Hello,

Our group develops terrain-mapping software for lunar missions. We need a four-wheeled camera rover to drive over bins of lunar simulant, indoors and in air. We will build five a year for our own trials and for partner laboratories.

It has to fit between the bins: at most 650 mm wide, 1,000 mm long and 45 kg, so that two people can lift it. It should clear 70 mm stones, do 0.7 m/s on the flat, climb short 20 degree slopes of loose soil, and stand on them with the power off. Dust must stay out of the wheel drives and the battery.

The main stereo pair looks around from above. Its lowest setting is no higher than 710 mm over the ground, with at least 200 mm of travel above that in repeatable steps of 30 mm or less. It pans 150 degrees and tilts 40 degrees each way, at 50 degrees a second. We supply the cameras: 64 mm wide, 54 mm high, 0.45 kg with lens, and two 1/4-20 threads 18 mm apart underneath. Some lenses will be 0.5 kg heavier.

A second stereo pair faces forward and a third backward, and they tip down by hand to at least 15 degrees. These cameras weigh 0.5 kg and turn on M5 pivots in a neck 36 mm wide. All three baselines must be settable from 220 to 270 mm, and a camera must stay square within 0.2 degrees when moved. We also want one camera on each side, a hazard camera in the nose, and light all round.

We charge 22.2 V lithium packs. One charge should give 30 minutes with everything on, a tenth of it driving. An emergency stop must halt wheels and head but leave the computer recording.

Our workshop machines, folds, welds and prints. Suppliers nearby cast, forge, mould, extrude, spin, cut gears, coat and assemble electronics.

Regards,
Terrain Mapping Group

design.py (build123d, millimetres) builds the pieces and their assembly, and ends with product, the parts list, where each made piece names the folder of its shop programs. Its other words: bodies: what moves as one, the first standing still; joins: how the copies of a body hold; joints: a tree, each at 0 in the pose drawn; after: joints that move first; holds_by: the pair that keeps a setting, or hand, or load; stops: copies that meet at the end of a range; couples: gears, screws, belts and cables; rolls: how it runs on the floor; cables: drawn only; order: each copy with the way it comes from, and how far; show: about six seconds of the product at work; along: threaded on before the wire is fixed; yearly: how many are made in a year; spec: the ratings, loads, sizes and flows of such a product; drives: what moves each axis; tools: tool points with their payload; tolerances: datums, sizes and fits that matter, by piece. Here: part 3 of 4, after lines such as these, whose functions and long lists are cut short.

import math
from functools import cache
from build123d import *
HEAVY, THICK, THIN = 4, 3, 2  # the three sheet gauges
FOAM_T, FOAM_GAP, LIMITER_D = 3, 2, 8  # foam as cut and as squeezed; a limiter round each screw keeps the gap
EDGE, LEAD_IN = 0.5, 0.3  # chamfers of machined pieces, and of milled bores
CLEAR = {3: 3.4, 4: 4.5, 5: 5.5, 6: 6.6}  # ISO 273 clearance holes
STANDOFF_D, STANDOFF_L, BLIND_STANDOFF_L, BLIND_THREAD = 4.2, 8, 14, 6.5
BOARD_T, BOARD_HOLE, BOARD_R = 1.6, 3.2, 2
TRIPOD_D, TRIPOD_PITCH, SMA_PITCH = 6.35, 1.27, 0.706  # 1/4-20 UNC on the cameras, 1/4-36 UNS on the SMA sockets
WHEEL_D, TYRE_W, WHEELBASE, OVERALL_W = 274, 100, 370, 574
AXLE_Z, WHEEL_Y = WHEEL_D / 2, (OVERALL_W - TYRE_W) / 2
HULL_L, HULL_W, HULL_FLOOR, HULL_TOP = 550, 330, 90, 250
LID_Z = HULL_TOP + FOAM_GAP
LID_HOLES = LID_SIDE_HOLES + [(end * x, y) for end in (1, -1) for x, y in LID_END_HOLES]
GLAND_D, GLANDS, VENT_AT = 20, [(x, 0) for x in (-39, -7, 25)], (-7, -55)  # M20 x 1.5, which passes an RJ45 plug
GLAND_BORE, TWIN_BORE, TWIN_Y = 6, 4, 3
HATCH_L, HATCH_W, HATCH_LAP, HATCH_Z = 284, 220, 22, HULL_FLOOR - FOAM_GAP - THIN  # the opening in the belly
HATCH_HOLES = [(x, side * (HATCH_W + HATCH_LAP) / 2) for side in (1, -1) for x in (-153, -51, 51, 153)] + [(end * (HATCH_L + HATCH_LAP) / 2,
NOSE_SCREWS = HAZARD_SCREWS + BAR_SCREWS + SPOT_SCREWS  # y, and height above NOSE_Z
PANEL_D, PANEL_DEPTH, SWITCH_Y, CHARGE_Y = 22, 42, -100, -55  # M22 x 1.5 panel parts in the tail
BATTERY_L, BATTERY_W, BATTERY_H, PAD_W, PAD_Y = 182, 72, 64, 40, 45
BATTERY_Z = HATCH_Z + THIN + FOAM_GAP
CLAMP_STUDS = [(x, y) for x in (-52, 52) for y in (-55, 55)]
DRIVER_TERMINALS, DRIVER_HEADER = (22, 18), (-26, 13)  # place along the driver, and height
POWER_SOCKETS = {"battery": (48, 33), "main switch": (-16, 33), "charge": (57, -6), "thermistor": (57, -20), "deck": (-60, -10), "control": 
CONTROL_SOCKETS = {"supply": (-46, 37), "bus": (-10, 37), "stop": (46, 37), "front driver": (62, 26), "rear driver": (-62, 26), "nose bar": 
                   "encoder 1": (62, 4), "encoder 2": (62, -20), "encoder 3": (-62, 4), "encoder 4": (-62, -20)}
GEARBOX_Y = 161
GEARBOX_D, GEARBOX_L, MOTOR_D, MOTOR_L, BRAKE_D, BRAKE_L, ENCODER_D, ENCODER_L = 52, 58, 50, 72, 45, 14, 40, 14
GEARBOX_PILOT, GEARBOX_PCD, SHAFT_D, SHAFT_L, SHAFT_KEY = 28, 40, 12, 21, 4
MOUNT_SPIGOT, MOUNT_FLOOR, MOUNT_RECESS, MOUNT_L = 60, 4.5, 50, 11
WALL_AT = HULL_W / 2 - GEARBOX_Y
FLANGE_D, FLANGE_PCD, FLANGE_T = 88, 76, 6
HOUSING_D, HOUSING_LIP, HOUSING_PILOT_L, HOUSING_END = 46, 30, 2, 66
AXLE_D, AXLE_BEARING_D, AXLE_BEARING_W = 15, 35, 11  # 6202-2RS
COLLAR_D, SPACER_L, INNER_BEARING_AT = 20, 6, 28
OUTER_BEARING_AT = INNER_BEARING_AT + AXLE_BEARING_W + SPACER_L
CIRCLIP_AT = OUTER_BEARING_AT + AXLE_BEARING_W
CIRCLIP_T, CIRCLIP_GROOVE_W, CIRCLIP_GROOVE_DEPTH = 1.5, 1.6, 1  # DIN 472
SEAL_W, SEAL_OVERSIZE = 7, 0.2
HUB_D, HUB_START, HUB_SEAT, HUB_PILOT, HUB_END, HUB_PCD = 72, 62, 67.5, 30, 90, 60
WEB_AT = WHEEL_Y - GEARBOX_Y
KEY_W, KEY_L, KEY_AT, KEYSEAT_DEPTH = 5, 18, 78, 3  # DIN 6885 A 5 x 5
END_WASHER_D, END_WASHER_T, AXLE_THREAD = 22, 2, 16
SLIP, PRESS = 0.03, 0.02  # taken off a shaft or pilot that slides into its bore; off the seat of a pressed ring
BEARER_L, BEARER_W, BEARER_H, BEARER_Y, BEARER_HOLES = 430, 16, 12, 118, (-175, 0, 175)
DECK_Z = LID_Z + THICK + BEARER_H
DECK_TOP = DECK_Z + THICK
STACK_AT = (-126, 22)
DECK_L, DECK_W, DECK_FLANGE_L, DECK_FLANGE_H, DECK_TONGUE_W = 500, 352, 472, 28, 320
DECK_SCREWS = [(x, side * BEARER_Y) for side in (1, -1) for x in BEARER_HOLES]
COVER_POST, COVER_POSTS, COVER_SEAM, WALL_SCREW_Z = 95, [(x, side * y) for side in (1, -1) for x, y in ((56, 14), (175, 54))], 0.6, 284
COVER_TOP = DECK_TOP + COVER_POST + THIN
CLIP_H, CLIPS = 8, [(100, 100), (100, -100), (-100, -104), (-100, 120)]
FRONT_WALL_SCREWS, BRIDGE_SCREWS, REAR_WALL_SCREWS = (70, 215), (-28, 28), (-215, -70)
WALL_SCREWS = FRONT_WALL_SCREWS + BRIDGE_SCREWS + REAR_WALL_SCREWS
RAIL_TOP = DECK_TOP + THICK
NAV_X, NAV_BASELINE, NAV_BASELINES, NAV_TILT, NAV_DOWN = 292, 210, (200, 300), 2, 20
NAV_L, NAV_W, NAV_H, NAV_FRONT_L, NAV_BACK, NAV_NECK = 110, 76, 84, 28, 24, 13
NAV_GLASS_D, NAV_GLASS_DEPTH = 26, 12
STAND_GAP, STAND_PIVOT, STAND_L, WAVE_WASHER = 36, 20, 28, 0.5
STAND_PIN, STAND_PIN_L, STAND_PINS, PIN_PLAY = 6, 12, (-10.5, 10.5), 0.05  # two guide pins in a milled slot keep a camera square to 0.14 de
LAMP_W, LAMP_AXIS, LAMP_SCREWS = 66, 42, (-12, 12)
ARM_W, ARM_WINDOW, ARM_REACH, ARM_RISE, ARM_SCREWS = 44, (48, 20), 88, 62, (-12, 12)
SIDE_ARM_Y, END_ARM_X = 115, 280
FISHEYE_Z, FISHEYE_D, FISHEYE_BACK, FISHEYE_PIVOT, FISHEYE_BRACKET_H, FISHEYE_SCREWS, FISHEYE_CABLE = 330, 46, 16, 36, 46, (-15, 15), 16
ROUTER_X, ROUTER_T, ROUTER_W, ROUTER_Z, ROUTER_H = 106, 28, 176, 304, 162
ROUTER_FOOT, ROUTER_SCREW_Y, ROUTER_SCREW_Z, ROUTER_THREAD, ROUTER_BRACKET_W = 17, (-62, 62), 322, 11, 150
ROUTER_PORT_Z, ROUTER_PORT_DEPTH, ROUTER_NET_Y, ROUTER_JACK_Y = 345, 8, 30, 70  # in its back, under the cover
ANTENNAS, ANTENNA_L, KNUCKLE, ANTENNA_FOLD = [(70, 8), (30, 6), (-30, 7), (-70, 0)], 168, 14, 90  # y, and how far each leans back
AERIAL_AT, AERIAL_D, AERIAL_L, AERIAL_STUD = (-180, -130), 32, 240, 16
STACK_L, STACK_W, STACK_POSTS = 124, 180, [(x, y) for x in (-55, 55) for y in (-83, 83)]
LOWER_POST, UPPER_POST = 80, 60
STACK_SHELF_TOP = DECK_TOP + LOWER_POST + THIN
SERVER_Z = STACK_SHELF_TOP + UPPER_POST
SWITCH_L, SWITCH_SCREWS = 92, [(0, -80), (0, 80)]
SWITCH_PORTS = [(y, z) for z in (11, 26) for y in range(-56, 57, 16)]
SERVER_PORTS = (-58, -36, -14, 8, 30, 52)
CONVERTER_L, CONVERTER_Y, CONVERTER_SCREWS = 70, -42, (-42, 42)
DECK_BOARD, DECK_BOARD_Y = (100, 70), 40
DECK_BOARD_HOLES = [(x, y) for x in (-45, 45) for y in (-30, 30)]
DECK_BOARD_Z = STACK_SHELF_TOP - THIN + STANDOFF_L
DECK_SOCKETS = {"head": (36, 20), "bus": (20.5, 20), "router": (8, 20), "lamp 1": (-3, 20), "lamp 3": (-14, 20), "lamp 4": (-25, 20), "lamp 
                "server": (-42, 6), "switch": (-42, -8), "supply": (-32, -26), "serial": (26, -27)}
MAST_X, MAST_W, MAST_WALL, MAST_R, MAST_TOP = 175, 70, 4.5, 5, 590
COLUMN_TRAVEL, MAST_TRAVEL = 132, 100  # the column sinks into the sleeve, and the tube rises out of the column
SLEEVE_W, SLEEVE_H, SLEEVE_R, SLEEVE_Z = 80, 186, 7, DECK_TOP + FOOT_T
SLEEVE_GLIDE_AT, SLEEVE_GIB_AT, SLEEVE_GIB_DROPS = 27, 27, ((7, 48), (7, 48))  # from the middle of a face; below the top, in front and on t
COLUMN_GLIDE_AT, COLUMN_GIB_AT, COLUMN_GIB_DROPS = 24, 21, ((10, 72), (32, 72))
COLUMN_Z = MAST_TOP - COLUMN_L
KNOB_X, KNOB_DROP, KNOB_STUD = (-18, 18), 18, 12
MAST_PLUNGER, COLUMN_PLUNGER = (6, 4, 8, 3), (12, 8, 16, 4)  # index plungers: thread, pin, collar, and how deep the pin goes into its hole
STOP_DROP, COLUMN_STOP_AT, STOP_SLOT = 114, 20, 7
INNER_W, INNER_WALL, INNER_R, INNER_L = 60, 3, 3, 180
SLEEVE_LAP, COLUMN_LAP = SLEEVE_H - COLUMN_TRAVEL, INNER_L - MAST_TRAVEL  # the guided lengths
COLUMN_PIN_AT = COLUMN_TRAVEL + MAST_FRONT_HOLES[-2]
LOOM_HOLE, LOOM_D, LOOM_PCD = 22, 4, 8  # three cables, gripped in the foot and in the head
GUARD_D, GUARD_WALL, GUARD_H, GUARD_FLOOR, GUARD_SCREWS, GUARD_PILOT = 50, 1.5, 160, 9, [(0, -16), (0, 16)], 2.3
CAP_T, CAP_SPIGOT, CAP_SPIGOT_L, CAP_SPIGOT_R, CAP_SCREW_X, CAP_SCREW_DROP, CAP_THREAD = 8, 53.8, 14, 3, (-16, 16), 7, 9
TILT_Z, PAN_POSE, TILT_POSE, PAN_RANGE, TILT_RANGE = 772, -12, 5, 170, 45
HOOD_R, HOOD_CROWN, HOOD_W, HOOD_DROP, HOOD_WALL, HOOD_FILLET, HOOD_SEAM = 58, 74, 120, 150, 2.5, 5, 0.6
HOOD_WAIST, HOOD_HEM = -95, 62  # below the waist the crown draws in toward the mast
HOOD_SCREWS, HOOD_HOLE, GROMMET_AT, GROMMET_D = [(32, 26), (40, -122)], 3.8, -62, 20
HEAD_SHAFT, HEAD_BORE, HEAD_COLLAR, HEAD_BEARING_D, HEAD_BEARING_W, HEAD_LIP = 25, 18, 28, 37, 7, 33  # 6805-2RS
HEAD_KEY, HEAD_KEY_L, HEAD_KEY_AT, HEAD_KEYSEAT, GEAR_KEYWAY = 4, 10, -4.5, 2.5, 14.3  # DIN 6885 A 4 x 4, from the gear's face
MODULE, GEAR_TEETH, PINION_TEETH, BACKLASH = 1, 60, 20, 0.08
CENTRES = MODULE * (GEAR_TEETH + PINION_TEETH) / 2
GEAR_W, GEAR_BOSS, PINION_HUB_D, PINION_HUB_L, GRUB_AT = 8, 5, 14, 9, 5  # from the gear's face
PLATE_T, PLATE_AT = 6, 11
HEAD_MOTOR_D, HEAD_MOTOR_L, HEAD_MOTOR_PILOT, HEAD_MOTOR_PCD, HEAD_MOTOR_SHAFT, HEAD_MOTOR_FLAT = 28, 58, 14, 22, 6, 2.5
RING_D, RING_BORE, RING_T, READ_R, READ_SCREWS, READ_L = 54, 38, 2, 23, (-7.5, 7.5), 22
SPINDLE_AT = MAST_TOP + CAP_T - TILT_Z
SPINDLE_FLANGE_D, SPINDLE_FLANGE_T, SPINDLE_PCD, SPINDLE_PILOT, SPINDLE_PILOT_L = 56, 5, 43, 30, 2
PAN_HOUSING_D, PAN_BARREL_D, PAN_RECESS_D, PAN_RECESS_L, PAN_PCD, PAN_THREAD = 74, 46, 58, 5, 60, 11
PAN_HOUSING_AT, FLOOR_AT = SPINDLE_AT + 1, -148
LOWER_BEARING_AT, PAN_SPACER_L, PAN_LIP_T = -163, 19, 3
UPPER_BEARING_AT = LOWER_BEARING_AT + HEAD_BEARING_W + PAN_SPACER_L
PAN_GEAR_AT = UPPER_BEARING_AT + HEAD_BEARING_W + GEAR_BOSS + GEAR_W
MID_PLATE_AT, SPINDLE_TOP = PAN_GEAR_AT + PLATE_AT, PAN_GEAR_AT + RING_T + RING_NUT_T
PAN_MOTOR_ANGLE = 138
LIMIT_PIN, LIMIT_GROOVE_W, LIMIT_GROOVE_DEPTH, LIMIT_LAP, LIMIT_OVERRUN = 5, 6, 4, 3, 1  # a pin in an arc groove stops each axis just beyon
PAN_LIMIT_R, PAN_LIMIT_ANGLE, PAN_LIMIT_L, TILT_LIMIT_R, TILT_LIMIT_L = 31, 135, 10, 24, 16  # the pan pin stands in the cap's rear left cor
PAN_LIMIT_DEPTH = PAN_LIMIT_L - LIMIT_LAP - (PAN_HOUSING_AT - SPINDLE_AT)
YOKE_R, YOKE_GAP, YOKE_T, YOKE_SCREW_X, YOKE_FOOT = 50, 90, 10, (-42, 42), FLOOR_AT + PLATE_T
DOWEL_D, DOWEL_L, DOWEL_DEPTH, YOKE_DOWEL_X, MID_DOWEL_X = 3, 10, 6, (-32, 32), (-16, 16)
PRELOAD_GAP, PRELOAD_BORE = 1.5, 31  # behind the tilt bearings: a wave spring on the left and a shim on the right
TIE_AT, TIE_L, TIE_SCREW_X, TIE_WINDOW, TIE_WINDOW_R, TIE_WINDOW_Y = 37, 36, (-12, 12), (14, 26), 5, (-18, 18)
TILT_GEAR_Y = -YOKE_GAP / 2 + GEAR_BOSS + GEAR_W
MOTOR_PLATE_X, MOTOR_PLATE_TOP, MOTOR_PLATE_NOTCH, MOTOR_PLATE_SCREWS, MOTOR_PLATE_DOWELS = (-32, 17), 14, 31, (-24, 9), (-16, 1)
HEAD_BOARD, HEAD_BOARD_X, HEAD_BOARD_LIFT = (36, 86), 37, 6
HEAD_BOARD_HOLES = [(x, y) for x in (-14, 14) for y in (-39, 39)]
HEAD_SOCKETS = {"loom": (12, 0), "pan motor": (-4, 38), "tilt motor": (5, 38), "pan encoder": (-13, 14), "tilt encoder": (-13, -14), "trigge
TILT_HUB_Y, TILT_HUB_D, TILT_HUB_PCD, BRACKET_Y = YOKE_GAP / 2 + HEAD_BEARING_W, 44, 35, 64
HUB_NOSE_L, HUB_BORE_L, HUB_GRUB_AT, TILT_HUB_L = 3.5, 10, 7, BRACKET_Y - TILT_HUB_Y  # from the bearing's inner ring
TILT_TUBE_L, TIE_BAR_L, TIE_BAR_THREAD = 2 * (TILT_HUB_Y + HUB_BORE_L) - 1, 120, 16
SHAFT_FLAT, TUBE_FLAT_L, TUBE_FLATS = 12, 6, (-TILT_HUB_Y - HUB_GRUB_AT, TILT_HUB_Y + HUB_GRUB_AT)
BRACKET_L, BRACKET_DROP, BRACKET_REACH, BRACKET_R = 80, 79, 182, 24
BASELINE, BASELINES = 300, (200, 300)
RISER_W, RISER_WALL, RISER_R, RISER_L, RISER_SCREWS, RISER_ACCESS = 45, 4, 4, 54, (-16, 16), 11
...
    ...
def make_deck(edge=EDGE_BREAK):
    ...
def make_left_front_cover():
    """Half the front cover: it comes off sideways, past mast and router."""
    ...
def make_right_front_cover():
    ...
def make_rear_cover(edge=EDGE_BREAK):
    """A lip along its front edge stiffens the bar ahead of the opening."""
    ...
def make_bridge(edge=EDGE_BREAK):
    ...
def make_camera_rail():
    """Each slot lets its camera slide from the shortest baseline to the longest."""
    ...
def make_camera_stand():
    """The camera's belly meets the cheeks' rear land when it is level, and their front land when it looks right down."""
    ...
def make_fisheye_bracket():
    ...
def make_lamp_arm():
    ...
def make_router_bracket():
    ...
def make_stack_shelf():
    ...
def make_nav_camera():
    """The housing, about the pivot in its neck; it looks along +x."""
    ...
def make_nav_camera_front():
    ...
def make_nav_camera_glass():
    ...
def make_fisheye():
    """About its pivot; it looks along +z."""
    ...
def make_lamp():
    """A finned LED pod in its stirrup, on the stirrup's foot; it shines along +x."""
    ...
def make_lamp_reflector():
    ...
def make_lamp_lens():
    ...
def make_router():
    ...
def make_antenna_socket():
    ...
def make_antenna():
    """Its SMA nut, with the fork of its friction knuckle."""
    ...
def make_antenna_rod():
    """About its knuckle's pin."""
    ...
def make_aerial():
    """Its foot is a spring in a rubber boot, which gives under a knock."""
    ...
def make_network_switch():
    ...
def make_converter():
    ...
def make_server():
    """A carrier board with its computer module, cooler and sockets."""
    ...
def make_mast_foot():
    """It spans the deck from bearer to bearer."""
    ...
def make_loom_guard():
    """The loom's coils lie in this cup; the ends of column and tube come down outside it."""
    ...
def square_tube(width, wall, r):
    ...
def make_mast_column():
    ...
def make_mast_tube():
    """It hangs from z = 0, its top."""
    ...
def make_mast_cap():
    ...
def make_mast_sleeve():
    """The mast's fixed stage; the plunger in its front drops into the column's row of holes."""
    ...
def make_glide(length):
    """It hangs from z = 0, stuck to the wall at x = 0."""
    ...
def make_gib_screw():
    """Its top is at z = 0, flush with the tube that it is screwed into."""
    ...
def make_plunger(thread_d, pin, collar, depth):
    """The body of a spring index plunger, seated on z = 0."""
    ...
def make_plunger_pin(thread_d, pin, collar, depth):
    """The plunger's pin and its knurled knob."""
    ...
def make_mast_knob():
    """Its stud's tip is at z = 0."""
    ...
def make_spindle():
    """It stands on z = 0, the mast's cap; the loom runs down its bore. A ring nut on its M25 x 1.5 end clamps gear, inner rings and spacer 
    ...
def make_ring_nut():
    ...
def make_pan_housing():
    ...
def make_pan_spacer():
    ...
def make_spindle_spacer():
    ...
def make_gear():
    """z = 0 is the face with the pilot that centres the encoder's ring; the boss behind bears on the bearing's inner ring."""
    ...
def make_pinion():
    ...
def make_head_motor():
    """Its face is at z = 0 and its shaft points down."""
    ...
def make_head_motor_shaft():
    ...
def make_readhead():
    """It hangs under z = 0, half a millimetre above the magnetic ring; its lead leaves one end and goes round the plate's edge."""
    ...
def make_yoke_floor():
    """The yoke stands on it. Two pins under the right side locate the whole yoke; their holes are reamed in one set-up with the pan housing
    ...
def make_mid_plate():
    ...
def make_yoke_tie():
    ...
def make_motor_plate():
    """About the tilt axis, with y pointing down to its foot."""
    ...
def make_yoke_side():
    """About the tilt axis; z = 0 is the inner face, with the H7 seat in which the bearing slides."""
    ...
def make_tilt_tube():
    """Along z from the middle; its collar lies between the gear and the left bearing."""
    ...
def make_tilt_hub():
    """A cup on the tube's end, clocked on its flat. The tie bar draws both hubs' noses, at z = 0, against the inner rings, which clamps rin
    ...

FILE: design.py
def make_camera_bracket():
    """About the tilt axis, with y = 0 on the hub's face; the slot in its shelf sets the baseline."""
    reach, half, knee = BRACKET_REACH - BRACKET_Y, BRACKET_L / 2, 16 - BRACKET_DROP
    with BuildPart() as bracket:
        extrude(Plane.YZ * folded([(0, knee), (0, -BRACKET_DROP), (20, -BRACKET_DROP)], HEAVY), half, both=True)
        with BuildSketch(Plane.XZ):
            Circle(BRACKET_R)
            add(outline([(-half, knee), (half, knee), (BRACKET_R, 0), (-BRACKET_R, 0)]))
            Circle(HEAD_BORE / 2, mode=Mode.SUBTRACT)
        extrude(amount=-HEAVY)
        extrude(Plane.XY.offset(-BRACKET_DROP) * outline([(-half, 20), (half, 20), (half, reach, 5), (-half, reach, 5)]), HEAVY)
        with BuildSketch(Plane.XY.offset(-BRACKET_DROP)):
            with Locations((0, BRACKET_SLOT_Y)):
                SlotOverall(BRACKET_SLOT, RISER_PIN + PIN_PLAY, rotation=90)
        extrude(amount=HEAVY, mode=Mode.SUBTRACT)
        with Locations(*[facing((x, HEAVY, z), (0, 1, 0)) for x, z in circle_of(TILT_HUB_PCD)]):
            countersunk(3, 2 * HEAVY)
    return bracket.part


def make_camera_riser():
    """A length of square tube along y; the camera's screws go in through the holes in its bottom. The camera is squared to the guide pins once, and stays so when the baseline is changed."""
    with BuildPart() as riser:
        extrude(Plane.XZ * square_tube(RISER_W, RISER_WALL, RISER_R), RISER_L / 2, both=True)
        with Locations((0, 0, -RISER_W / 2)):
            with Locations(*[(0, y) for y in RISER_SCREWS]):
                Hole(2, 2 * RISER_WALL)
            with Locations(*[(0, y) for y in RISER_PINS]):
                Hole((RISER_PIN - PRESS) / 2, 2 * RISER_WALL)
            with Locations(*[(x, 0) for x in CAMERA_SCREWS]):
                Hole(RISER_ACCESS / 2, 2 * RISER_WALL)
        with Locations(*[(x, 0, RISER_W / 2) for x in CAMERA_SCREWS]):
            Hole(CLEAR[6] / 2, 2 * RISER_WALL)
    return riser.part


def make_camera_plate():
    (rear, front), half = CAMERA_PLATE_X, CAMERA_PLATE_W / 2
    with BuildPart() as plate:
        extrude(outline([(rear, -half + 8), (-25, -half), (front, -half), (front, half), (-25, half), (rear, half - 8)], 5), THICK)
        with Locations(*[(x, 0) for x in CAMERA_SCREWS]):
            Hole(CLEAR[6] / 2)
    return plate.part


def hood_plan(crown, wall, z=0):
    half, end = HOOD_W / 2 - wall, HOOD_R - wall
    with BuildSketch(Plane.XY.offset(z)) as plan:
        with BuildLine():
            Polyline((end, half), (0, half), (0, -half), (end, -half))
            ThreePointArc((end, -half), (crown - wall, 0), (end, half))
        make_face()
        fillet(plan.vertices().group_by(Axis.X)[-1], HOOD_FILLET - wall)
    return plan.sketch


def hood_body(wall):
    """A crowned barrel about the tilt axis that runs down below it and draws in at its hem: the half on +x."""
    plan, draw_in, fall = hood_plan(HOOD_CROWN, wall), HOOD_CROWN - HOOD_HEM, HOOD_DROP + HOOD_WAIST
    with BuildPart() as body:
        revolve(plan, Axis((0, 0, 0), (0, -1, 0)), 90)
        extrude(plan, -HOOD_WAIST, dir=(0, 0, -1))
        loft([hood_plan(HOOD_CROWN - draw_in * k * k, wall, HOOD_WAIST - fall * k) for k in (0, 0.5, 1)])
    return body.part


def make_front_hood():
    pad = YOKE_GAP / 2 + YOKE_T
    with BuildPart() as hood:
        add(hood_body(0))
        add(hood_body(HOOD_WALL), mode=Mode.SUBTRACT)
        Box(HOOD_SEAM, 2 * HOOD_W, 4 * HOOD_DROP, mode=Mode.SUBTRACT)
        Cylinder(TILT_HUB_D / 2 + 1, 2 * HOOD_W, rotation=(90, 0, 0), mode=Mode.SUBTRACT)
        with Locations(*[facing((x, side * pad, z), (0, side, 0)) for side in (1, -1) for x, z in HOOD_SCREWS]):
            Cylinder(5, HOOD_W / 2 - pad - 1, align=UP)
            Hole(HOOD_HOLE / 2, 8)
    return hood.part


def make_rear_hood():
    with BuildPart() as hood:
        add(make_front_hood())
        with Locations(facing((HOOD_CROWN, 0, GROMMET_AT), (1, 0, 0))):
            Hole(GROMMET_D / 2, 8)
    return hood.part


def make_grommet(hole, wall, lap):
    r, lip = hole / 2, hole / 2 + lap
    with BuildPart() as grommet:
        revolve(lathe_section([(r - 2, -wall - 2), (lip, -wall - 2, 1), (lip, -wall), (r, -wall), (r, 0), (lip, 0), (lip, 2, 1), (r - 2, 2)]), Axis.Z)
    return grommet.part


def make_cable_bush(hole, length):
    """A nylon liner that is glued into a bore up to its flange."""
    r = hole / 2
    with BuildPart() as bush:
        revolve(lathe_section([(r - 1, -length), (r - SLIP, -length, 0.3), (r - SLIP, 0), (r + 1, 0), (r + 1, 1), (r - 1, 1, 0.5)]), Axis.Z)
    return bush.part


def make_loom_grip():
    """A slit rubber plug, a millimetre over its hole, which squeezes it onto three cables."""
    r = LOOM_HOLE / 2
    with BuildPart() as grip:
        revolve(lathe_section([(0, -5), (r + 0.5, -5, 1), (r + 0.5, 0), (r + 2, 0), (r + 2, 1.5, 0.5), (0, 1.5)]), Axis.Z)
        with Locations(*LOOM):
            Hole(LOOM_D / 2)
    return grip.part


def make_cable_clip():
    with BuildPart() as clip:
        Box(16, 16, 2, align=UP)
        extrude(Plane.YZ * outline([(-4, 0), (4, 0), (4, CLIP_H + 4, 3), (-4, CLIP_H + 4, 3)]), 4, both=True)
        with Locations(facing((0, 0, CLIP_H), (1, 0, 0))):
            Hole(2)
    return clip.part


def make_mast_camera():
    rear, front = CAMERA_X
    with BuildPart() as camera:
        with BuildSketch(Plane.YZ.offset(rear)):
            RectangleRounded(CAMERA_W, CAMERA_H, 5)
            with GridLocations(CAMERA_W, 22, 2, 2):
                Rectangle(1.6, 2, mode=Mode.SUBTRACT)
        extrude(amount=front - rear)
        with Locations(((rear + front) / 2, 0, CAMERA_H / 2)):
            Box(14, 26, 2.5, align=UP)
            Hole(TRIPOD_D / 2, 4)
        with Locations(*[(x, 0, -CAMERA_H / 2) for x in CAMERA_SCREWS]):
            Hole(TRIPOD_D / 2, 8)
    return camera.part


def make_mast_camera_front():
    with BuildPart() as front:
        with BuildSketch():
            RectangleRounded(CAMERA_W - 4, CAMERA_H - 3, 6)
        extrude(amount=CAMERA_FRONT_L)
        chamfer(front.faces().sort_by(Axis.Z)[-1].edges(), 2)
        with Locations((0, 0, CAMERA_FRONT_L)):
            Hole(LENS_THREAD / 2, 10)
    return front.part


def make_mast_camera_back():
    with BuildPart() as back:
        with BuildSketch():
            RectangleRounded(CAMERA_W - 2, CAMERA_H - 2, 5)
        extrude(amount=CAMERA_BACK_L)
        with Locations((CAMERA_PORTS[0][0], CAMERA_PORTS[0][1], CAMERA_BACK_L)):
            Box(14, 11, 14, align=UP)
        with Locations((CAMERA_PORTS[1][0], CAMERA_PORTS[1][1], CAMERA_BACK_L)):
            Cylinder(5, 14, align=UP)
        with Locations((0, -14, CAMERA_BACK_L)):
            Box(36, 9, 8, align=UP)
    return back.part


def make_lens():
    r = LENS_D / 2
    with BuildPart() as lens:
        revolve(lathe_section([(0, -4), (LENS_THREAD / 2, -4), (LENS_THREAD / 2, 0), (r - 3, 0), (r - 3, 6), (r - 1, 6, EDGE), (r - 1, 14, EDGE), (r - 2, 14), (r - 2, 17), (r, 17, EDGE), (r, 27, EDGE),
                               (r - 1.5, 27), (r - 1.5, 30), (r, 30, EDGE), (r, LENS_L, 1), (r - 3, LENS_L), (r - 6, LENS_L - 5), (0, LENS_L - 3)]), Axis.Z)
    return lens.part


# ================================================================ Where the copies go
def lift(places, z, flip=False):
    """The same places, z further along their own axes; flipped, they face the other way."""
    return [place * Pos(0, 0, z) * (FLIP if flip else Pos()) for place in places]


def spread(places, points):
    return [place * Pos(point) for place in places for point in points]


def level(points, z):
    return [Pos(x, y, z) for x, y in points]


def meshing(direction, gear_turn):
    """A pinion's place in its gear's plane, with a gap toward the gear's tooth."""
    turn = direction + 180 + 180 / PINION_TEETH - (gear_turn - direction) * GEAR_TEETH / PINION_TEETH
    return Pos(circle_of(2 * CENTRES, direction, 1)[0]) * Rot(0, 0, turn)


def grub(place, top, z):
    return place * facing((top, 0, z), (1, 0, 0))


TAIL_PARTS = [ENDS[1] * NOSE_FACE * Pos(-y, 0) for y in (SWITCH_Y, CHARGE_Y)]
BEHIND_WINDOW = NOSE_FACE * Pos(0, 0, -THIN - THICK)
BATTERY_PADS = [Pos(0, 0, BATTERY_Z + BATTERY_H / 2) * end * place for end in ENDS for place in (
    Pos(0, PAD_Y, BATTERY_H / 2), Pos(0, PAD_Y, -BATTERY_H / 2) * FLIP, facing((BATTERY_W / 2, 0, 0), (1, 0, 0)), facing((0, BATTERY_L / 2, 0), (0, 1, 0)))]
DECK_BOARD_AT = Pos(STACK_AT[0], STACK_AT[1] + DECK_BOARD_Y, DECK_BOARD_Z)
CONVERTER = Pos(STACK_AT[0], STACK_AT[1] + CONVERTER_Y, STACK_SHELF_TOP)
DECK_BOARD_SCREWS = spread([DECK_BOARD_AT], DECK_BOARD_HOLES)
STANDS = [end * Pos(NAV_X, side * NAV_BASELINE / 2, RAIL_TOP) for end in ENDS for side in (1, -1)]
PIVOTS = [stand * place for stand in STANDS for place in wall_places([0], STAND_GAP / 2 + THICK, STAND_PIVOT)]
NAV_CAMERAS = [stand * Pos(0, 0, STAND_PIVOT) * Rot(0, NAV_TILT, 0) for stand in STANDS]
FISHEYE_BRACKETS = [place * Rot(0, 0, 90) for place in FISHEYES]
ARMS = [end * Pos(END_ARM_X, 0, RAIL_TOP) for end in ENDS] + [Rot(0, 0, turn) * Pos(SIDE_ARM_Y, 0, COVER_TOP) for turn in (90, -90)]
LAMPS = spread(ARMS, [(ARM_REACH, 0, ARM_RISE)])
ARM_FEET = spread(ARMS, [(0, y) for y in ARM_SCREWS])
FISHEYE_FEET = spread(FISHEYE_BRACKETS, [(x, 0) for x in FISHEYE_SCREWS])
ANTENNA_FEET = [Pos(ROUTER_X, y, ROUTER_Z + ROUTER_H) for y, lean in ANTENNAS]
ANTENNA_RODS = [foot * Pos(0, 0, KNUCKLE) * Rot(0, -lean, 0) for foot, (y, lean) in zip(ANTENNA_FEET, ANTENNAS)]
MAST = Pos(MAST_X, 0, MAST_TOP)
SLEEVE_TOP = Pos(MAST_X, 0, SLEEVE_Z + SLEEVE_H)
KNOBS = [MAST * place for place in wall_places(KNOB_X, INNER_W / 2, -KNOB_DROP)]
PLUNGERS = [KNOBS.pop(1) * Pos(0, 0, (MAST_W - INNER_W) / 2), facing((MAST_X + SLEEVE_W / 2, 0, SLEEVE_Z + COLUMN_PIN_AT), (1, 0, 0))]
SPINDLE = Pos(MAST_X, 0, TILT_Z)
YOKE = SPINDLE * Rot(0, 0, PAN_POSE)
TILT = YOKE * Rot(0, TILT_POSE, 0)
ACROSS = facing((0, 0, 0), (0, 1, 0), (1, 0, 0))
YOKE_SIDES = [YOKE * facing((0, side * YOKE_GAP / 2, 0), (0, side, 0), (-side, 0, 0)) for side in (1, -1)]
GEARS = [SPINDLE * Pos(0, 0, PAN_GEAR_AT), TILT * ACROSS * Pos(0, 0, TILT_GEAR_Y)]
GEAR_PLANES = [YOKE * Pos(0, 0, PAN_GEAR_AT), YOKE * ACROSS * Pos(0, 0, TILT_GEAR_Y)]
PINIONS = [GEAR_PLANES[0] * meshing(PAN_MOTOR_ANGLE, -PAN_POSE), GEAR_PLANES[1] * meshing(90, TILT_POSE)]
HEAD_MOTORS = lift([GEAR_PLANES[0] * Pos(PAN_MOTOR_AT), GEAR_PLANES[1] * Pos(0, CENTRES)], PLATE_AT + PLATE_T)
READHEADS = lift([GEAR_PLANES[0] * PAN_READ_AT, GEAR_PLANES[1] * TILT_READ_AT], PLATE_AT)
HEAD_BEARINGS = [SPINDLE * Pos(0, 0, z) for z in (UPPER_BEARING_AT, LOWER_BEARING_AT)] + YOKE_SIDES
HEAD_BOARD_AT = YOKE * Pos(HEAD_BOARD_X, 0, MID_PLATE_AT + PLATE_T + HEAD_BOARD_LIFT)
TILT_HUBS = [TILT * facing((0, side * TILT_HUB_Y, 0), (0, side, 0), (1, 0, 0)) for side in (1, -1)]
BRACKETS = [TILT * end * Pos(0, BRACKET_Y, 0) for end in ENDS]
MAST_CAMERAS = [TILT * Pos(0, side * BASELINE / 2, 0) for side in (1, -1)]
RISER_FEET = spread(MAST_CAMERAS, [(0, y, -BRACKET_DROP) for y in RISER_SCREWS])
PIN_PAIRS = (spread([YOKE * Pos(0, 0, YOKE_FOOT)], SIDE_DOWELS) + spread([YOKE], [(x, MOTOR_PLATE_Y, MID_PLATE_AT + PLATE_T) for x in MOTOR_PLATE_DOWELS])
             + spread(YOKE_SIDES, YOKE_DOWELS[:2]))
DOWELS, DIAMOND_PINS = PIN_PAIRS[::2] + spread(YOKE_SIDES, YOKE_DOWELS[2:]), PIN_PAIRS[1::2]
GROMMET = YOKE * facing((-HOOD_CROWN, 0, GROMMET_AT), (-1, 0, 0))

if __name__ == "__main__":
    def copies(piece, places):
        return [place * piece for place in places]

    assembly = Compound(children=[
        make_tub(),  # Tub-1
        make_nose_panel(),  # Nose panel-1
        ENDS[1] * make_tail_panel(),  # Tail panel-1
        *copies(make_clinch_nut(4), lift(level(LID_HOLES[:8], HULL_TOP - THICK) + level(LID_HOLES[8:], HULL_TOP - THIN), 0, True)),  # Flange nut
        *copies(make_clinch_nut(4), level(HATCH_HOLES, HULL_FLOOR + THICK)),  # Floor nut
        *copies(make_clinch_nut(5), lift(spread(CORNERS, circle_of(FLANGE_PCD)), WALL_AT - THICK, True)),  # Wall nut
        *copies(make_stud(), level(CLAMP_STUDS, HATCH_Z) + level(POSTS + COVER_POSTS, DECK_Z)),  # Stud
        *copies(make_standoff(), lift(DECK_BOARD_SCREWS, -STANDOFF_L)),  # Standoff
        *copies(make_blind_standoff(), lift(DRIVER_SCREWS + HULL_BOARD_SCREWS, -BLIND_STANDOFF_L)),  # Blind standoff
        BEHIND_WINDOW * make_nose_window(),  # Nose window-1
        BEHIND_WINDOW * make_hazard_camera(),  # Hazard camera-1
        BEHIND_WINDOW * make_nose_bar(),  # Nose light bar-1
        BEHIND_WINDOW * make_nose_spot(),  # Nose spot lamp-1
        *copies(make_button_screw(3, 12), spread([NOSE_FACE], NOSE_SCREWS)),  # Nose screw

        STOP_FACE * make_stop_button(),  # Stop button-1
        TAIL_PARTS[0] * make_main_switch(),  # Main switch-1
        TAIL_PARTS[1] * make_charge_socket(),  # Charge socket-1
        *copies(make_nut(PANEL_D, 27, 5), lift([*TAIL_PARTS, STOP_FACE], -THIN, True)),  # Panel nut
        Pos(0, 0, HATCH_Z) * make_hatch(),  # Hatch-1
        Pos(0, 0, HATCH_Z + THIN) * make_hatch_gasket(),  # Hatch gasket-1
        *copies(make_washer(4.3, LIMITER_D, FOAM_GAP), level(LID_HOLES, HULL_TOP) + level(HATCH_HOLES, HATCH_Z + THIN)),  # Limiter
        *copies(make_button_screw(4, 10), lift(level(HATCH_HOLES, HATCH_Z), 0, True)),  # Hatch screw
        Pos(0, 0, BATTERY_Z) * make_battery(),  # Battery-1
        *copies(make_battery_pad(), BATTERY_PADS),  # Battery pad
        Pos(0, 0, HATCH_Z + THIN) * make_battery_clamp(),  # Battery clamp-1
        *copies(make_nut(4, 7, 3.2, 1.8), level(CLAMP_STUDS, HATCH_Z + 2 * THIN)),  # Clamp nut
        *copies(make_motor_driver(), DRIVERS),  # Motor driver
        *copies(make_button_screw(3, 8), lift(DRIVER_SCREWS, 3)),  # Driver screw
        POWER_BOARD * make_power_board(),  # Power board-1
        CONTROL_BOARD * make_control_board(),  # Control board-1
        *copies(make_button_screw(3, 6), lift(HULL_BOARD_SCREWS + DECK_BOARD_SCREWS + spread([HEAD_BOARD_AT], HEAD_BOARD_HOLES), BOARD_T)),  # Board screw
        *copies(make_wheel_motor(), CORNERS),  # Wheel motor
        *copies(make_wheel_motor_shaft(), CORNERS),  # Wheel motor shaft
        *copies(make_motor_mount(), CORNERS),  # Motor mount
        *copies(make_cap_screw(4, 12), lift(spread(CORNERS, circle_of(GEARBOX_PCD, 0)), MOUNT_FLOOR)),  # Gearbox screw
        *copies(make_axle_housing(), CORNERS),  # Axle housing
        *copies(make_cap_screw(5, 20), lift(spread(CORNERS, circle_of(FLANGE_PCD)), MOUNT_L + FLANGE_T)),  # Housing screw
        *copies(make_washer(AXLE_D, 21.4, AXLE_BEARING_W), spread(CORNERS, [(0, 0, INNER_BEARING_AT), (0, 0, OUTER_BEARING_AT)])),  # Axle bearing inner ring
        *copies(make_ring(21.9, AXLE_BEARING_D, AXLE_BEARING_W), spread(CORNERS, [(0, 0, INNER_BEARING_AT), (0, 0, OUTER_BEARING_AT)])),  # Axle bearing outer ring
        *copies(make_inner_spacer(), lift(CORNERS, OUTER_BEARING_AT - SPACER_L)),  # Inner spacer
        *copies(make_outer_spacer(), lift(CORNERS, OUTER_BEARING_AT - SPACER_L)),  # Outer spacer
        *copies(make_circlip(AXLE_BEARING_D), lift(CORNERS, CIRCLIP_AT)),  # Axle circlip
        *copies(make_lip_seal(), lift(CORNERS, HOUSING_END - SEAL_W)),  # Lip seal
        *copies(make_axle(), CORNERS),  # Axle
        *copies(make_seal_sleeve(), lift(CORNERS, CIRCLIP_AT)),  # Seal sleeve
        *copies(make_key(KEY_W, KEY_L), spread(CORNERS, [(AXLE_D / 2 - KEYSEAT_DEPTH, 0, KEY_AT)])),  # Key
        *copies(make_wheel_hub(), CORNERS),  # Wheel hub
        *copies(make_washer(6.6, END_WASHER_D, END_WASHER_T), lift(CORNERS, HUB_END)),  # End washer
        *copies(make_cap_screw(6, 16), lift(CORNERS, HUB_END + END_WASHER_T)),  # End screw
        *copies(make_rim_half(), lift(CORNERS, WEB_AT) + lift(CORNERS, WEB_AT, True)),  # Rim half
        *copies(make_tyre(), lift(CORNERS, WEB_AT)),  # Tyre
        *copies(make_tyre_insert(), lift(CORNERS, WEB_AT)),  # Tyre insert
        *copies(make_cap_screw(6, 16), lift(spread(CORNERS, circle_of(HUB_PCD)), WEB_AT + THIN)),  # Wheel screw
        Pos(0, 0, HULL_TOP) * make_lid_gasket(),  # Lid gasket-1
        Pos(0, 0, LID_Z) * make_lid(),  # Lid-1
        *copies(make_clinch_nut(5), lift(level(DECK_SCREWS, LID_Z), 0, True)),  # Lid nut
        *copies(make_button_screw(4, 12), level(LID_HOLES, LID_Z + THICK)),  # Lid screw
        *copies(make_gland(GLAND_BORE, [0]), level(GLANDS[::2], LID_Z + THICK)),  # Gland
        Pos(*GLANDS[1], LID_Z + THICK) * make_gland(TWIN_BORE, [-TWIN_Y, TWIN_Y]),  # Twin gland-1
        Pos(*VENT_AT, LID_Z + THICK) * make_vent(),  # Vent-1
        *copies(make_nut(GLAND_D, 24, 5), lift(level([*GLANDS, VENT_AT], LID_Z), 0, True)),  # Gland nut
        Pos(*AERIAL_AT, COVER_TOP - THIN) * FLIP * make_nut(AERIAL_STUD, 20, 5),  # Lock nut-1
        *copies(make_bearer(), level([(0, BEARER_Y), (0, -BEARER_Y)], LID_Z + THICK)),  # Bearer
        Pos(0, 0, DECK_Z) * make_deck(),  # Deck-1
        *copies(make_clinch_nut(4), lift(level(DECK_NUTS, DECK_Z), 0, True) + lift(wall_places(WALL_SCREWS, DECK_W / 2, WALL_SCREW_Z), -THICK, True)),  # Deck nut
        *copies(make_button_screw(5, 25), level(DECK_SCREWS, DECK_TOP)),  # Deck screw
        Pos(*STACK_AT, DECK_TOP) * make_network_switch(),  # Network switch-1
        *copies(make_button_screw(4, 10), level(SWITCH_FOOT_SCREWS, DECK_TOP + THIN) + level(ROUTER_FOOT_SCREWS, DECK_TOP + THICK)),  # Equipment screw
        *copies(make_cable_clip(), level(CLIPS, DECK_TOP)),  # Cable clip
        *copies(make_post(4, 7, LOWER_POST), level(POSTS, DECK_TOP)),  # Lower post
        Pos(*STACK_AT, STACK_SHELF_TOP - THIN) * make_stack_shelf(),  # Stack shelf-1
        *copies(make_clinch_nut(4), lift(spread([CONVERTER], [(x, 0) for x in CONVERTER_SCREWS]), -THIN, True)),  # Shelf nut
        CONVERTER * make_converter(),  # Converter-1
        *copies(make_button_screw(4, 10), spread([CONVERTER], [(x, 0, 3) for x in CONVERTER_SCREWS])),  # Converter screw
        DECK_BOARD_AT * make_deck_board(),  # Deck board-1
        *copies(make_post(4, 7, UPPER_POST, 8), level(POSTS, STACK_SHELF_TOP)),  # Upper post
        Pos(*STACK_AT, SERVER_Z) * make_server(),  # Server-1
        *copies(make_button_screw(4, 10), level(POSTS, SERVER_Z + BOARD_T)),  # Server screw
        Pos(ROUTER_BACK, 0, DECK_TOP) * make_router_bracket(),  # Router bracket-1
        Pos(ROUTER_X, 0, ROUTER_Z) * make_router(),  # Router-1
        *copies(make_button_screw(4, 12), [facing((ROUTER_BACK - THICK, y, ROUTER_SCREW_Z), (-1, 0, 0)) for y in ROUTER_SCREW_Y]),  # Router screw
        *copies(make_antenna_socket(), ANTENNA_FEET),  # Antenna socket
        *copies(make_antenna(), ANTENNA_FEET),  # Antenna
        *copies(make_antenna_rod(), ANTENNA_RODS),  # Antenna rod
        *copies(make_camera_rail(), lift(ENDS, DECK_TOP)),  # Camera rail
        *copies(make_button_screw(4, 10), level(RAIL_SCREWS, RAIL_TOP)),  # Rail screw
        *copies(make_camera_stand(), STANDS),  # Camera stand
        *copies(make_clinch_nut(6), lift(STANDS, THICK)),  # Stand nut
        *copies(make_dowel(STAND_PIN, STAND_PIN_L), spread(STANDS, [(0, y, -STAND_PIN_L / 2) for y in STAND_PINS])),  # Stand pin
        *copies(make_washer(6.4, 12, 1.6), lift(STANDS, -THICK, True)),  # Stand washer
        *copies(make_button_screw(6, 12), lift(STANDS, -THICK - 1.6, True)),  # Stand screw
        *copies(make_nav_camera(), NAV_CAMERAS),  # Driving camera
        *copies(make_nav_camera_front(), spread(NAV_CAMERAS, [(NAV_L - NAV_BACK, 0, NAV_NECK + NAV_H / 2)])),  # Driving camera front
        *copies(make_nav_camera_glass(), [camera * facing((NAV_L - NAV_BACK + NAV_FRONT_L - NAV_GLASS_DEPTH, 0, NAV_NECK + NAV_H / 2), (1, 0, 0)) for camera in NAV_CAMERAS]),  # Driving camera glass
        *copies(make_washer(5.3, 10, WAVE_WASHER), PIVOTS),  # Pivot washer
        *copies(make_button_screw(5, 10), lift(PIVOTS, WAVE_WASHER)),  # Pivot screw
        *copies(make_lamp_arm(), ARMS),  # Lamp arm
        *copies(make_clinch_nut(4), lift(ARM_FEET, -THICK, True)),  # Arm nut
        *copies(make_button_screw(4, 10), lift(ARM_FEET, HEAVY)),  # Arm screw
        *copies(make_lamp(), LAMPS),  # Lamp
        *copies(make_lamp_reflector(), [lamp * facing((13, 0, LAMP_AXIS), (1, 0, 0)) for lamp in LAMPS]),  # Lamp reflector
        *copies(make_lamp_lens(), [lamp * facing((23, 0, LAMP_AXIS), (1, 0, 0)) for lamp in LAMPS]),  # Lamp lens
        *copies(make_button_screw(5, 10), lift(spread(LAMPS, [(0, y) for y in LAMP_SCREWS]), -HEAVY, True)),  # Lamp screw
        make_bridge(),  # Bridge-1
        *copies(make_clinch_nut(4), lift(FISHEYE_FEET, -THICK, True)),  # Bridge nut
        *copies(make_grommet(FISHEYE_CABLE, THICK, 1), FISHEYES),  # Bridge grommet
        *copies(make_fisheye_bracket(), FISHEYE_BRACKETS),  # Fisheye bracket
        *copies(make_button_screw(4, 10), lift(FISHEYE_FEET, THIN)),  # Bracket screw
        *copies(make_fisheye(), lift(FISHEYE_BRACKETS, FISHEYE_PIVOT)),  # Fisheye camera
        *copies(make_button_screw(5, 10), [bracket * place for bracket in FISHEYE_BRACKETS for place in wall_places([0], FISHEYE_D / 2 + 1 + THIN, FISHEYE_PIVOT)]),  # Fisheye screw
        *copies(make_post(4, 7, COVER_POST), level(COVER_POSTS, DECK_TOP)),  # Cover post
        make_left_front_cover(),  # Left front cover-1
        make_right_front_cover(),  # Right front cover-1
        *copies(make_button_screw(4, 10), level(COVER_POSTS, COVER_TOP)),  # Post screw
        make_rear_cover(),  # Rear cover-1
        Pos(*AERIAL_AT, COVER_TOP) * make_aerial(),  # Aerial-1
        *copies(make_button_screw(4, 10), wall_places(FRONT_WALL_SCREWS + REAR_WALL_SCREWS, DECK_W / 2 + THIN, WALL_SCREW_Z)),  # Cover screw
        *copies(make_button_screw(4, 10), wall_places(BRIDGE_SCREWS, DECK_W / 2 + THICK, WALL_SCREW_Z)),  # Bridge screw
        Pos(MAST_X, 0, DECK_TOP) * make_mast_foot(),  # Mast foot-1
        Pos(MAST_X, 0, SLEEVE_Z) * make_mast_sleeve(),  # Mast sleeve-1
        *copies(make_cap_screw(6, 16), level(MAST_SCREWS, SLEEVE_Z)),  # Foot screw
        Pos(MAST_X, 0, SLEEVE_Z) * make_loom_guard(),  # Loom guard-1
        *copies(make_tapping_screw(), lift(spread([Pos(MAST_X, 0, DECK_TOP)], GUARD_SCREWS), 0, True)),  # Guard screw
        *copies(make_loom_grip(), [Pos(MAST_X, 0, SLEEVE_Z + GUARD_FLOOR), SPINDLE * Pos(0, 0, MID_PLATE_AT + PLATE_T)]),  # Loom grip
        Pos(MAST_X, 0, COLUMN_Z) * make_mast_column(),  # Mast column-1
        *copies(make_glide(SLEEVE_LAP), [SLEEVE_TOP * place for place in glide_places(SLEEVE_W / 2 - MAST_WALL, SLEEVE_GLIDE_AT)]),  # Sleeve glide
        *copies(make_glide(COLUMN_LAP), [MAST * place for place in glide_places(MAST_W / 2 - MAST_WALL, COLUMN_GLIDE_AT)]),  # Column glide
        *copies(make_gib_screw(), [SLEEVE_TOP * place for place in gib_places(SLEEVE_W / 2, SLEEVE_GIB_AT, SLEEVE_GIB_DROPS)]),  # Sleeve screw
        *copies(make_gib_screw(), [MAST * place for place in gib_places(MAST_W / 2, COLUMN_GIB_AT, COLUMN_GIB_DROPS)]),  # Column screw
        PLUNGERS[0] * make_plunger(*MAST_PLUNGER),  # Mast plunger-1
        PLUNGERS[0] * make_plunger_pin(*MAST_PLUNGER),  # Mast pin-1
        PLUNGERS[1] * make_plunger(*COLUMN_PLUNGER),  # Column plunger-1
        PLUNGERS[1] * make_plunger_pin(*COLUMN_PLUNGER),  # Column pin-1
        *copies(make_mast_knob(), KNOBS),  # Mast knob
        MAST * make_mast_tube(),  # Mast tube-1
        *copies(make_cap_screw(3, 4), [MAST * facing((-INNER_W / 2, 0, -STOP_DROP), (-1, 0, 0)), facing((MAST_X, MAST_W / 2, COLUMN_Z + COLUMN_STOP_AT), (0, 1, 0))]),  # Stop screw
        MAST * make_mast_cap(),  # Mast cap-1
        MAST * Pos(*PAN_LIMIT_AT, CAP_T - PAN_LIMIT_DEPTH) * make_dowel(LIMIT_PIN, PAN_LIMIT_L),  # Pan stop pin-1
        *copies(make_sunk_screw(4, 10), [MAST * place for place in wall_places(CAP_SCREW_X, INNER_W / 2, -CAP_SCREW_DROP)]),  # Cap screw
        SPINDLE * Pos(0, 0, SPINDLE_AT) * make_spindle(),  # Spindle-1
        *copies(make_sunk_screw(4, 16), lift(spread([SPINDLE], circle_of(SPINDLE_PCD, 0)), SPINDLE_AT + SPINDLE_FLANGE_T)),  # Spindle screw
        *copies(make_cable_bush(HEAD_BORE, 12), lift([SPINDLE], SPINDLE_TOP) + lift([SPINDLE], SPINDLE_AT - SPINDLE_PILOT_L, True)),  # Spindle bush
        YOKE * Pos(0, 0, PAN_HOUSING_AT) * make_pan_housing(),  # Pan housing-1
        *copies(make_washer(HEAD_SHAFT, 28.8, HEAD_BEARING_W), HEAD_BEARINGS),  # Head bearing inner ring
        *copies(make_ring(29.3, HEAD_BEARING_D, HEAD_BEARING_W), HEAD_BEARINGS),  # Head bearing outer ring
        YOKE * Pos(0, 0, UPPER_BEARING_AT - PAN_SPACER_L) * make_pan_spacer(),  # Pan spacer-1
        SPINDLE * Pos(0, 0, UPPER_BEARING_AT - PAN_SPACER_L) * make_spindle_spacer(),  # Spindle spacer-1
        YOKE * Pos(0, 0, LOWER_BEARING_AT - CIRCLIP_T) * make_circlip(HEAD_BEARING_D),  # Pan circlip-1
        YOKE * Pos(0, 0, FLOOR_AT) * make_yoke_floor(),  # Yoke floor-1
        *copies(make_cap_screw(4, 16), lift(spread([YOKE], circle_of(PAN_PCD, 0)), FLOOR_AT + PLATE_T)),  # Floor screw
        *copies(make_gear(), GEARS),  # Gear
        GEARS[1] * Pos(*TILT_LIMIT_AT, -TILT_LIMIT_L) * make_dowel(LIMIT_PIN, TILT_LIMIT_L),  # Tilt stop pin-1
        *copies(make_key(HEAD_KEY, HEAD_KEY_L), spread(GEARS, [(HEAD_SHAFT / 2 - HEAD_KEYSEAT, 0, HEAD_KEY_AT)])),  # Gear key
        GEARS[0] * Pos(0, 0, RING_T) * make_ring_nut(),  # Spindle nut-1
        *copies(make_washer(RING_BORE, RING_D, RING_T), GEARS),  # Encoder ring
        YOKE * Pos(0, 0, MID_PLATE_AT) * make_mid_plate(),  # Mid plate-1
        GEAR_PLANES[1] * Pos(0, 0, PLATE_AT) * make_motor_plate(),  # Motor plate-1
        *copies(make_sunk_screw(3, 12), lift(spread([YOKE], [(x, MOTOR_PLATE_Y) for x in MOTOR_PLATE_SCREWS]), MID_PLATE_AT, True)),  # Plate screw
        *copies(make_head_motor(), HEAD_MOTORS),  # Head motor
        *copies(make_head_motor_shaft(), lift(PINIONS, PLATE_AT + PLATE_T)),  # Head motor shaft
        *copies(make_sunk_screw(3, 12), lift(spread(HEAD_MOTORS, circle_of(HEAD_MOTOR_PCD, 0)), -PLATE_T, True)),  # Motor screw
        *copies(make_pinion(), PINIONS),  # Pinion
        *copies(make_set_screw(3, 4), [grub(pinion, HEAD_MOTOR_FLAT + 4, GRUB_AT) for pinion in PINIONS]),  # Pinion set screw
        *copies(make_readhead(), READHEADS),  # Readhead
        *copies(make_button_screw(3, 12), spread(READHEADS, [(0, y, PLATE_T) for y in READ_SCREWS])),  # Readhead screw
        *copies(make_post(3, 5, HEAD_BOARD_LIFT, 6), lift(spread([HEAD_BOARD_AT], HEAD_BOARD_HOLES), -HEAD_BOARD_LIFT)),  # Board post
        HEAD_BOARD_AT * make_head_board(),  # Head board-1
        TILT * ACROSS * make_tilt_tube(),  # Tilt tube-1
        *copies(make_yoke_side(), YOKE_SIDES),  # Yoke side
        YOKE * Pos(0, 0, TIE_AT) * make_yoke_tie(),  # Yoke tie-1
        *copies(make_sunk_screw(3, 20), lift(spread(YOKE_SIDES, YOKE_SCREWS), YOKE_T)),  # Yoke screw
        *copies(make_sunk_screw(3, 16), lift(spread([YOKE], SIDE_SCREWS), FLOOR_AT, True)),  # Side screw
        *copies(make_dowel(DOWEL_D, DOWEL_L), lift(DOWELS, -DOWEL_L / 2)),  # Dowel
        *copies(make_diamond_pin(), lift(DIAMOND_PINS, -DOWEL_L / 2)),  # Diamond pin
        YOKE_SIDES[0] * Pos(0, 0, HEAD_BEARING_W) * make_washer(PRELOAD_BORE, HEAD_BEARING_D - 0.4, PRELOAD_GAP),  # Wave spring-1
        YOKE_SIDES[1] * Pos(0, 0, HEAD_BEARING_W) * make_washer(PRELOAD_BORE, HEAD_BEARING_D - 0.2, PRELOAD_GAP),  # Bearing shim-1
        *copies(make_tilt_hub(), TILT_HUBS),  # Tilt hub
        *copies(make_set_screw(4, 10), [grub(hub, SHAFT_FLAT + 10, HUB_GRUB_AT) for hub in TILT_HUBS]),  # Hub set screw
        TILT_HUBS[1] * Pos(0, 0, HUB_BORE_L) * FLIP * make_post(5, 8, TIE_BAR_L, depth=TIE_BAR_THREAD),  # Tie bar-1
        *copies(make_sunk_screw(5, 20), lift(TILT_HUBS, TILT_HUB_L + HEAVY)),  # Tie screw
        YOKE * make_front_hood(),  # Front hood-1
        YOKE * ENDS[1] * make_rear_hood(),  # Rear hood-1
        GROMMET * make_grommet(GROMMET_D, HOOD_WALL + 0.4, 2),  # Hood grommet-1
        *copies(make_button_screw(3, 12), lift(spread(YOKE_SIDES, [(end * x, z) for end in (1, -1) for x, z in HOOD_SCREWS]), (HOOD_W - YOKE_GAP) / 2)),  # Hood screw
        *copies(make_camera_bracket(), BRACKETS),  # Camera bracket
        *copies(make_sunk_screw(3, 10), [bracket * facing((x, HEAVY, z), (0, 1, 0)) for bracket in BRACKETS for x, z in circle_of(TILT_HUB_PCD)]),  # Hub screw
        *copies(make_camera_riser(), lift(MAST_CAMERAS, HEAVY + RISER_W / 2 - BRACKET_DROP)),  # Camera riser
        *copies(make_dowel(RISER_PIN, RISER_PIN_L), spread(MAST_CAMERAS, [(0, y, 0.5 - BRACKET_DROP) for y in RISER_PINS])),  # Riser pin
        *copies(make_washer(4.3, 9, 0.8), lift(RISER_FEET, 0, True)),  # Riser washer
        *copies(make_cap_screw(4, 10), lift(RISER_FEET, -0.8, True)),  # Riser screw
        *copies(make_camera_plate(), lift(MAST_CAMERAS, -CAMERA_H / 2 - THICK)),  # Camera plate
        *copies(make_cap_screw(TRIPOD_D, 12.7), lift(spread(MAST_CAMERAS, [(x, 0) for x in CAMERA_SCREWS]), -CAMERA_H / 2 - THICK - RISER_WALL, True)),  # Camera screw
        *copies(make_mast_camera(), MAST_CAMERAS),  # Mast camera
        *copies(make_mast_camera_front(), [camera * facing((CAMERA_X[1], 0, 0), (1, 0, 0), (0, 1, 0)) for camera in MAST_CAMERAS]),  # Mast camera front
        *copies(make_mast_camera_back(), [camera * facing((CAMERA_X[0], 0, 0), (-1, 0, 0), (0, -1, 0)) for camera in MAST_CAMERAS]),  # Mast camera back
        *copies(make_lens(), [camera * facing((CAMERA_X[1] + CAMERA_FRONT_L, 0, 0), (1, 0, 0)) for camera in MAST_CAMERAS]),  # Lens
    ])

# ================================================================ Cables
def cable(d, colour, *way):
    """way: a body's name, then the corners that lie on it, and so on. Each corner is rounded as widely as its two legs allow, up to six diameters."""
    corners, body = [], "frame"
    for item in way:
        if isinstance(item, str):
            body = item
        else:
            corners.append((body, Vector(item)))
    legs = [b - a for (_, a), (_, b) in zip(corners, corners[1:])]
    ways = [leg.normalized() for leg in legs]
    turns = [0] + [math.tan(math.radians(a.get_angle(b)) / 2) for a, b in zip(ways, ways[1:])] + [0]
    room = [leg.length / (a + b + 1e-9) for leg, a, b in zip(legs, turns, turns[1:])]
    through = [(*corners[0], ways[0])]
    for k, (body, corner) in enumerate(corners[1:-1]):
        tangent = turns[k + 1] * min(6 * d, room[k], room[k + 1])
        through += [(body, corner - ways[k] * tangent, ways[k]), (body, corner + ways[k + 1] * tangent, ways[k + 1])]
    through.append((*corners[-1], ways[-1]))
    through = [here for here, after in zip(through, through[1:]) if (here[1] - after[1]).length > 0.5] + through[-1:]
    return {"d": d, "finish": colour + " rubber", "through": [[body, [round(v, 1) for v in point], [round(v, 3) for v in heading]] for body, point, heading in through]}


def on(place, *points):
    return [(place * Pos(point)).position for point in points]


def rise(board, socket, z):
    """Straight up from a board's socket, or down from one that hangs under the lid, to the height z."""
    foot, = on(board, (*socket, BOARD_T))
    return [foot, Vector(foot.X, foot.Y, z)]


def power(socket, z):
    return rise(POWER_BOARD, POWER_SOCKETS[socket], z)


def control(socket, z):
    return rise(CONTROL_BOARD, CONTROL_SOCKETS[socket], z)


def deck(socket, z):
    return rise(DECK_BOARD_AT, DECK_SOCKETS[socket], z)


def head(socket, z):
    return ["yoke", *rise(HEAD_BOARD_AT, HEAD_SOCKETS[socket], TILT_Z + z)]


def to_tail(k, z):
    """Over the rear motors and down into the back of a panel part."""
    back, knee = on(TAIL_PARTS[k], (0, 0, -PANEL_DEPTH), (0, 0, -PANEL_DEPTH - 16))
    return [(knee.X + 45, knee.Y, z), knee, back]


def to_nose(y, depth, z):
    back, knee = on(BEHIND_WINDOW, (y, 0, -depth), (y, 0, -depth - 22))
    return [(knee.X, knee.Y, z), knee, back]


def drop(point, z):
    return [(*tuple(point)[:2], z), point]


def beside_stack(socket, z):
    """From the deck board over the shelf's left edge, and down to the height z."""
    foot, top = deck(socket, STACK_LANE_Z)
    return [foot, top, (top.X, STACK_LANE_Y, top.Z), (top.X, STACK_LANE_Y, z)]


def switch_port(k, reach):
    y, z = SWITCH_PORTS[k]
    return on(Pos(*STACK_AT, DECK_TOP), (SWITCH_L / 2 - 8, y, z), (SWITCH_L / 2 + reach, y, z))


def server_port(k, reach):
    return on(Pos(*STACK_AT, SERVER_Z + BOARD_T), (-STACK_L / 2 - reach, SERVER_PORTS[k], 7), (-STACK_L / 2, SERVER_PORTS[k], 7))


def to_router(y):
    return [(ROUTER_BACK - 56, y, ROUTER_PORT_Z), (ROUTER_BACK + ROUTER_PORT_DEPTH, y, ROUTER_PORT_Z)]


def to_lamp(k):
    return on(LAMPS[k], (-52, 0, LAMP_AXIS - 14), (-10, 0, LAMP_AXIS - 14))


def to_driving_camera(k):
    """The camera's own moulded-in lead, through its clip; a slack bight under the cover lets the camera slide out and tip."""
    side, end, (x, y) = (1, -1, 1, -1)[k], (1, -1)[k // 2], CLIPS[k]
    return [(x - end * 22, y, DECK_TOP + CLIP_H), (x + end * 16, y, DECK_TOP + CLIP_H), *on(STANDS[k], (-140, 0, 19), (-78, side * 14, 19)),
            NAV_AIMS[k], *on(NAV_CAMERAS[k], (-48, -side * 28, -9), (-8, -side * 28, -9), (-8, -side * 28, NAV_NECK))]


def up_the_mast(strand):
    """Under the deck, up through the foot's grip and in four formed, retractile turns inside the guard, which pay out as the mast rises and take the pan's twist; then through the head's grip."""
    (u, v), lane, under_deck = LOOM[strand], (22, 36, -24)[strand], LID_Z + THICK + 3
    coil = [(MAST_X + x, y, SLEEVE_Z + 46 + 6 * k) for k, (x, y) in enumerate(circle_of(2 * COIL_R, 120 * strand, 4) * 4)]
    return [(70, lane, under_deck), (115, lane, under_deck), (MAST_X + u, v, under_deck), (MAST_X + u, v, DECK_TOP + 1), (MAST_X + u, v, SLEEVE_Z + 24), *coil, (MAST_X + u, v, MAST_TOP - COLUMN_TRAVEL - 24),
            "mast", (MAST_X + u, v, MAST_TOP + 20), "yoke", (MAST_X + u, v, TILT_Z + MID_PLATE_AT)]


def to_mast_camera(k, port, y, z):
    """Out through the grommet, and in a free loop to the camera's back."""
    side, (across, up) = (1, -1)[k], CAMERA_PORTS[port]
    plug_x, sag = CAMERA_X[0] - CAMERA_BACK_L - 14, 10 * port
    return [*on(YOKE, (-HOOD_CROWN - 24 + sag, side * y, GROMMET_AT + z), (-HOOD_CROWN - 24 + sag, side * 70, GROMMET_AT + z - sag)), MAST_SLIDES[k],
            *on(MAST_CAMERAS[k], (plug_x - 30 + sag, -across, up - 62 - sag), (plug_x - 38 + sag, -across, up), (plug_x, -across, up))]


def wheel_cables(k):
    end, side, driver = (1, -1)[k // 2], (1, -1)[k % 2], DRIVERS[k // 2]
    terminal, = on(driver, (DRIVER_TERMINALS[0], -end * side * 20, DRIVER_TERMINALS[1]))
    tail = GEARBOX_Y - GEARBOX_L - MOTOR_L
    sensor = tail - BRAKE_L - ENCODER_L / 2
    return [cable(5, "black", *drop(terminal, 198)[::-1], *drop((end * WHEELBASE / 2, side * (tail + 12), AXLE_Z + MOTOR_D / 2), 198)),
            cable(4.5, "grey", *control(f"encoder {k + 1}", 181 - 5 * side), *drop((end * WHEELBASE / 2, side * sensor, AXLE_Z + ENCODER_D / 2), 181 - 5 * side))]


def driver_cables(k):
    name, z = (("front driver", 194), ("rear driver", 172))[k]
    terminal, header = on(DRIVERS[k], (DRIVER_TERMINALS[0], 0, DRIVER_TERMINALS[1]), (DRIVER_HEADER[0], 0, DRIVER_HEADER[1]))
    return [cable(7, "red", *power(name, z), *drop(terminal, z)), cable(3, "grey", *control(name, 212), *drop(header, 212))]


def mast_camera_cables(k):
    side, (u, v) = (1, -1)[k], LOOM[k + 1]
    return [cable(LOOM_D, "black", *switch_port((4, 1)[k], 30), (-10, (36, -24)[k], 281), (30, (36, -24)[k], 258), *up_the_mast(k + 1), (MAST_X + u, v, TILT_Z + GROMMET_AT - 3), *to_mast_camera(k, 0, 3, -3)),
            cable(2.5, "grey", *head(f"trigger {k + 1}", -70 - 3 * k), *on(YOKE, (24, side * 8, -70 - 3 * k), (-20, side * 8, -66), (-50, side * 3, GROMMET_AT + 3)), *to_mast_camera(k, 1, 3, 3))]


NAV_SLIDES = ["front left camera", "front right camera", "rear right camera", "rear left camera"]
NAV_AIMS = [name + " aim" for name in NAV_SLIDES]
MAST_SLIDES = ["left mast camera", "right mast camera"]
STACK_LANE_Y, STACK_LANE_Z, COIL_R = 117, 384, 21
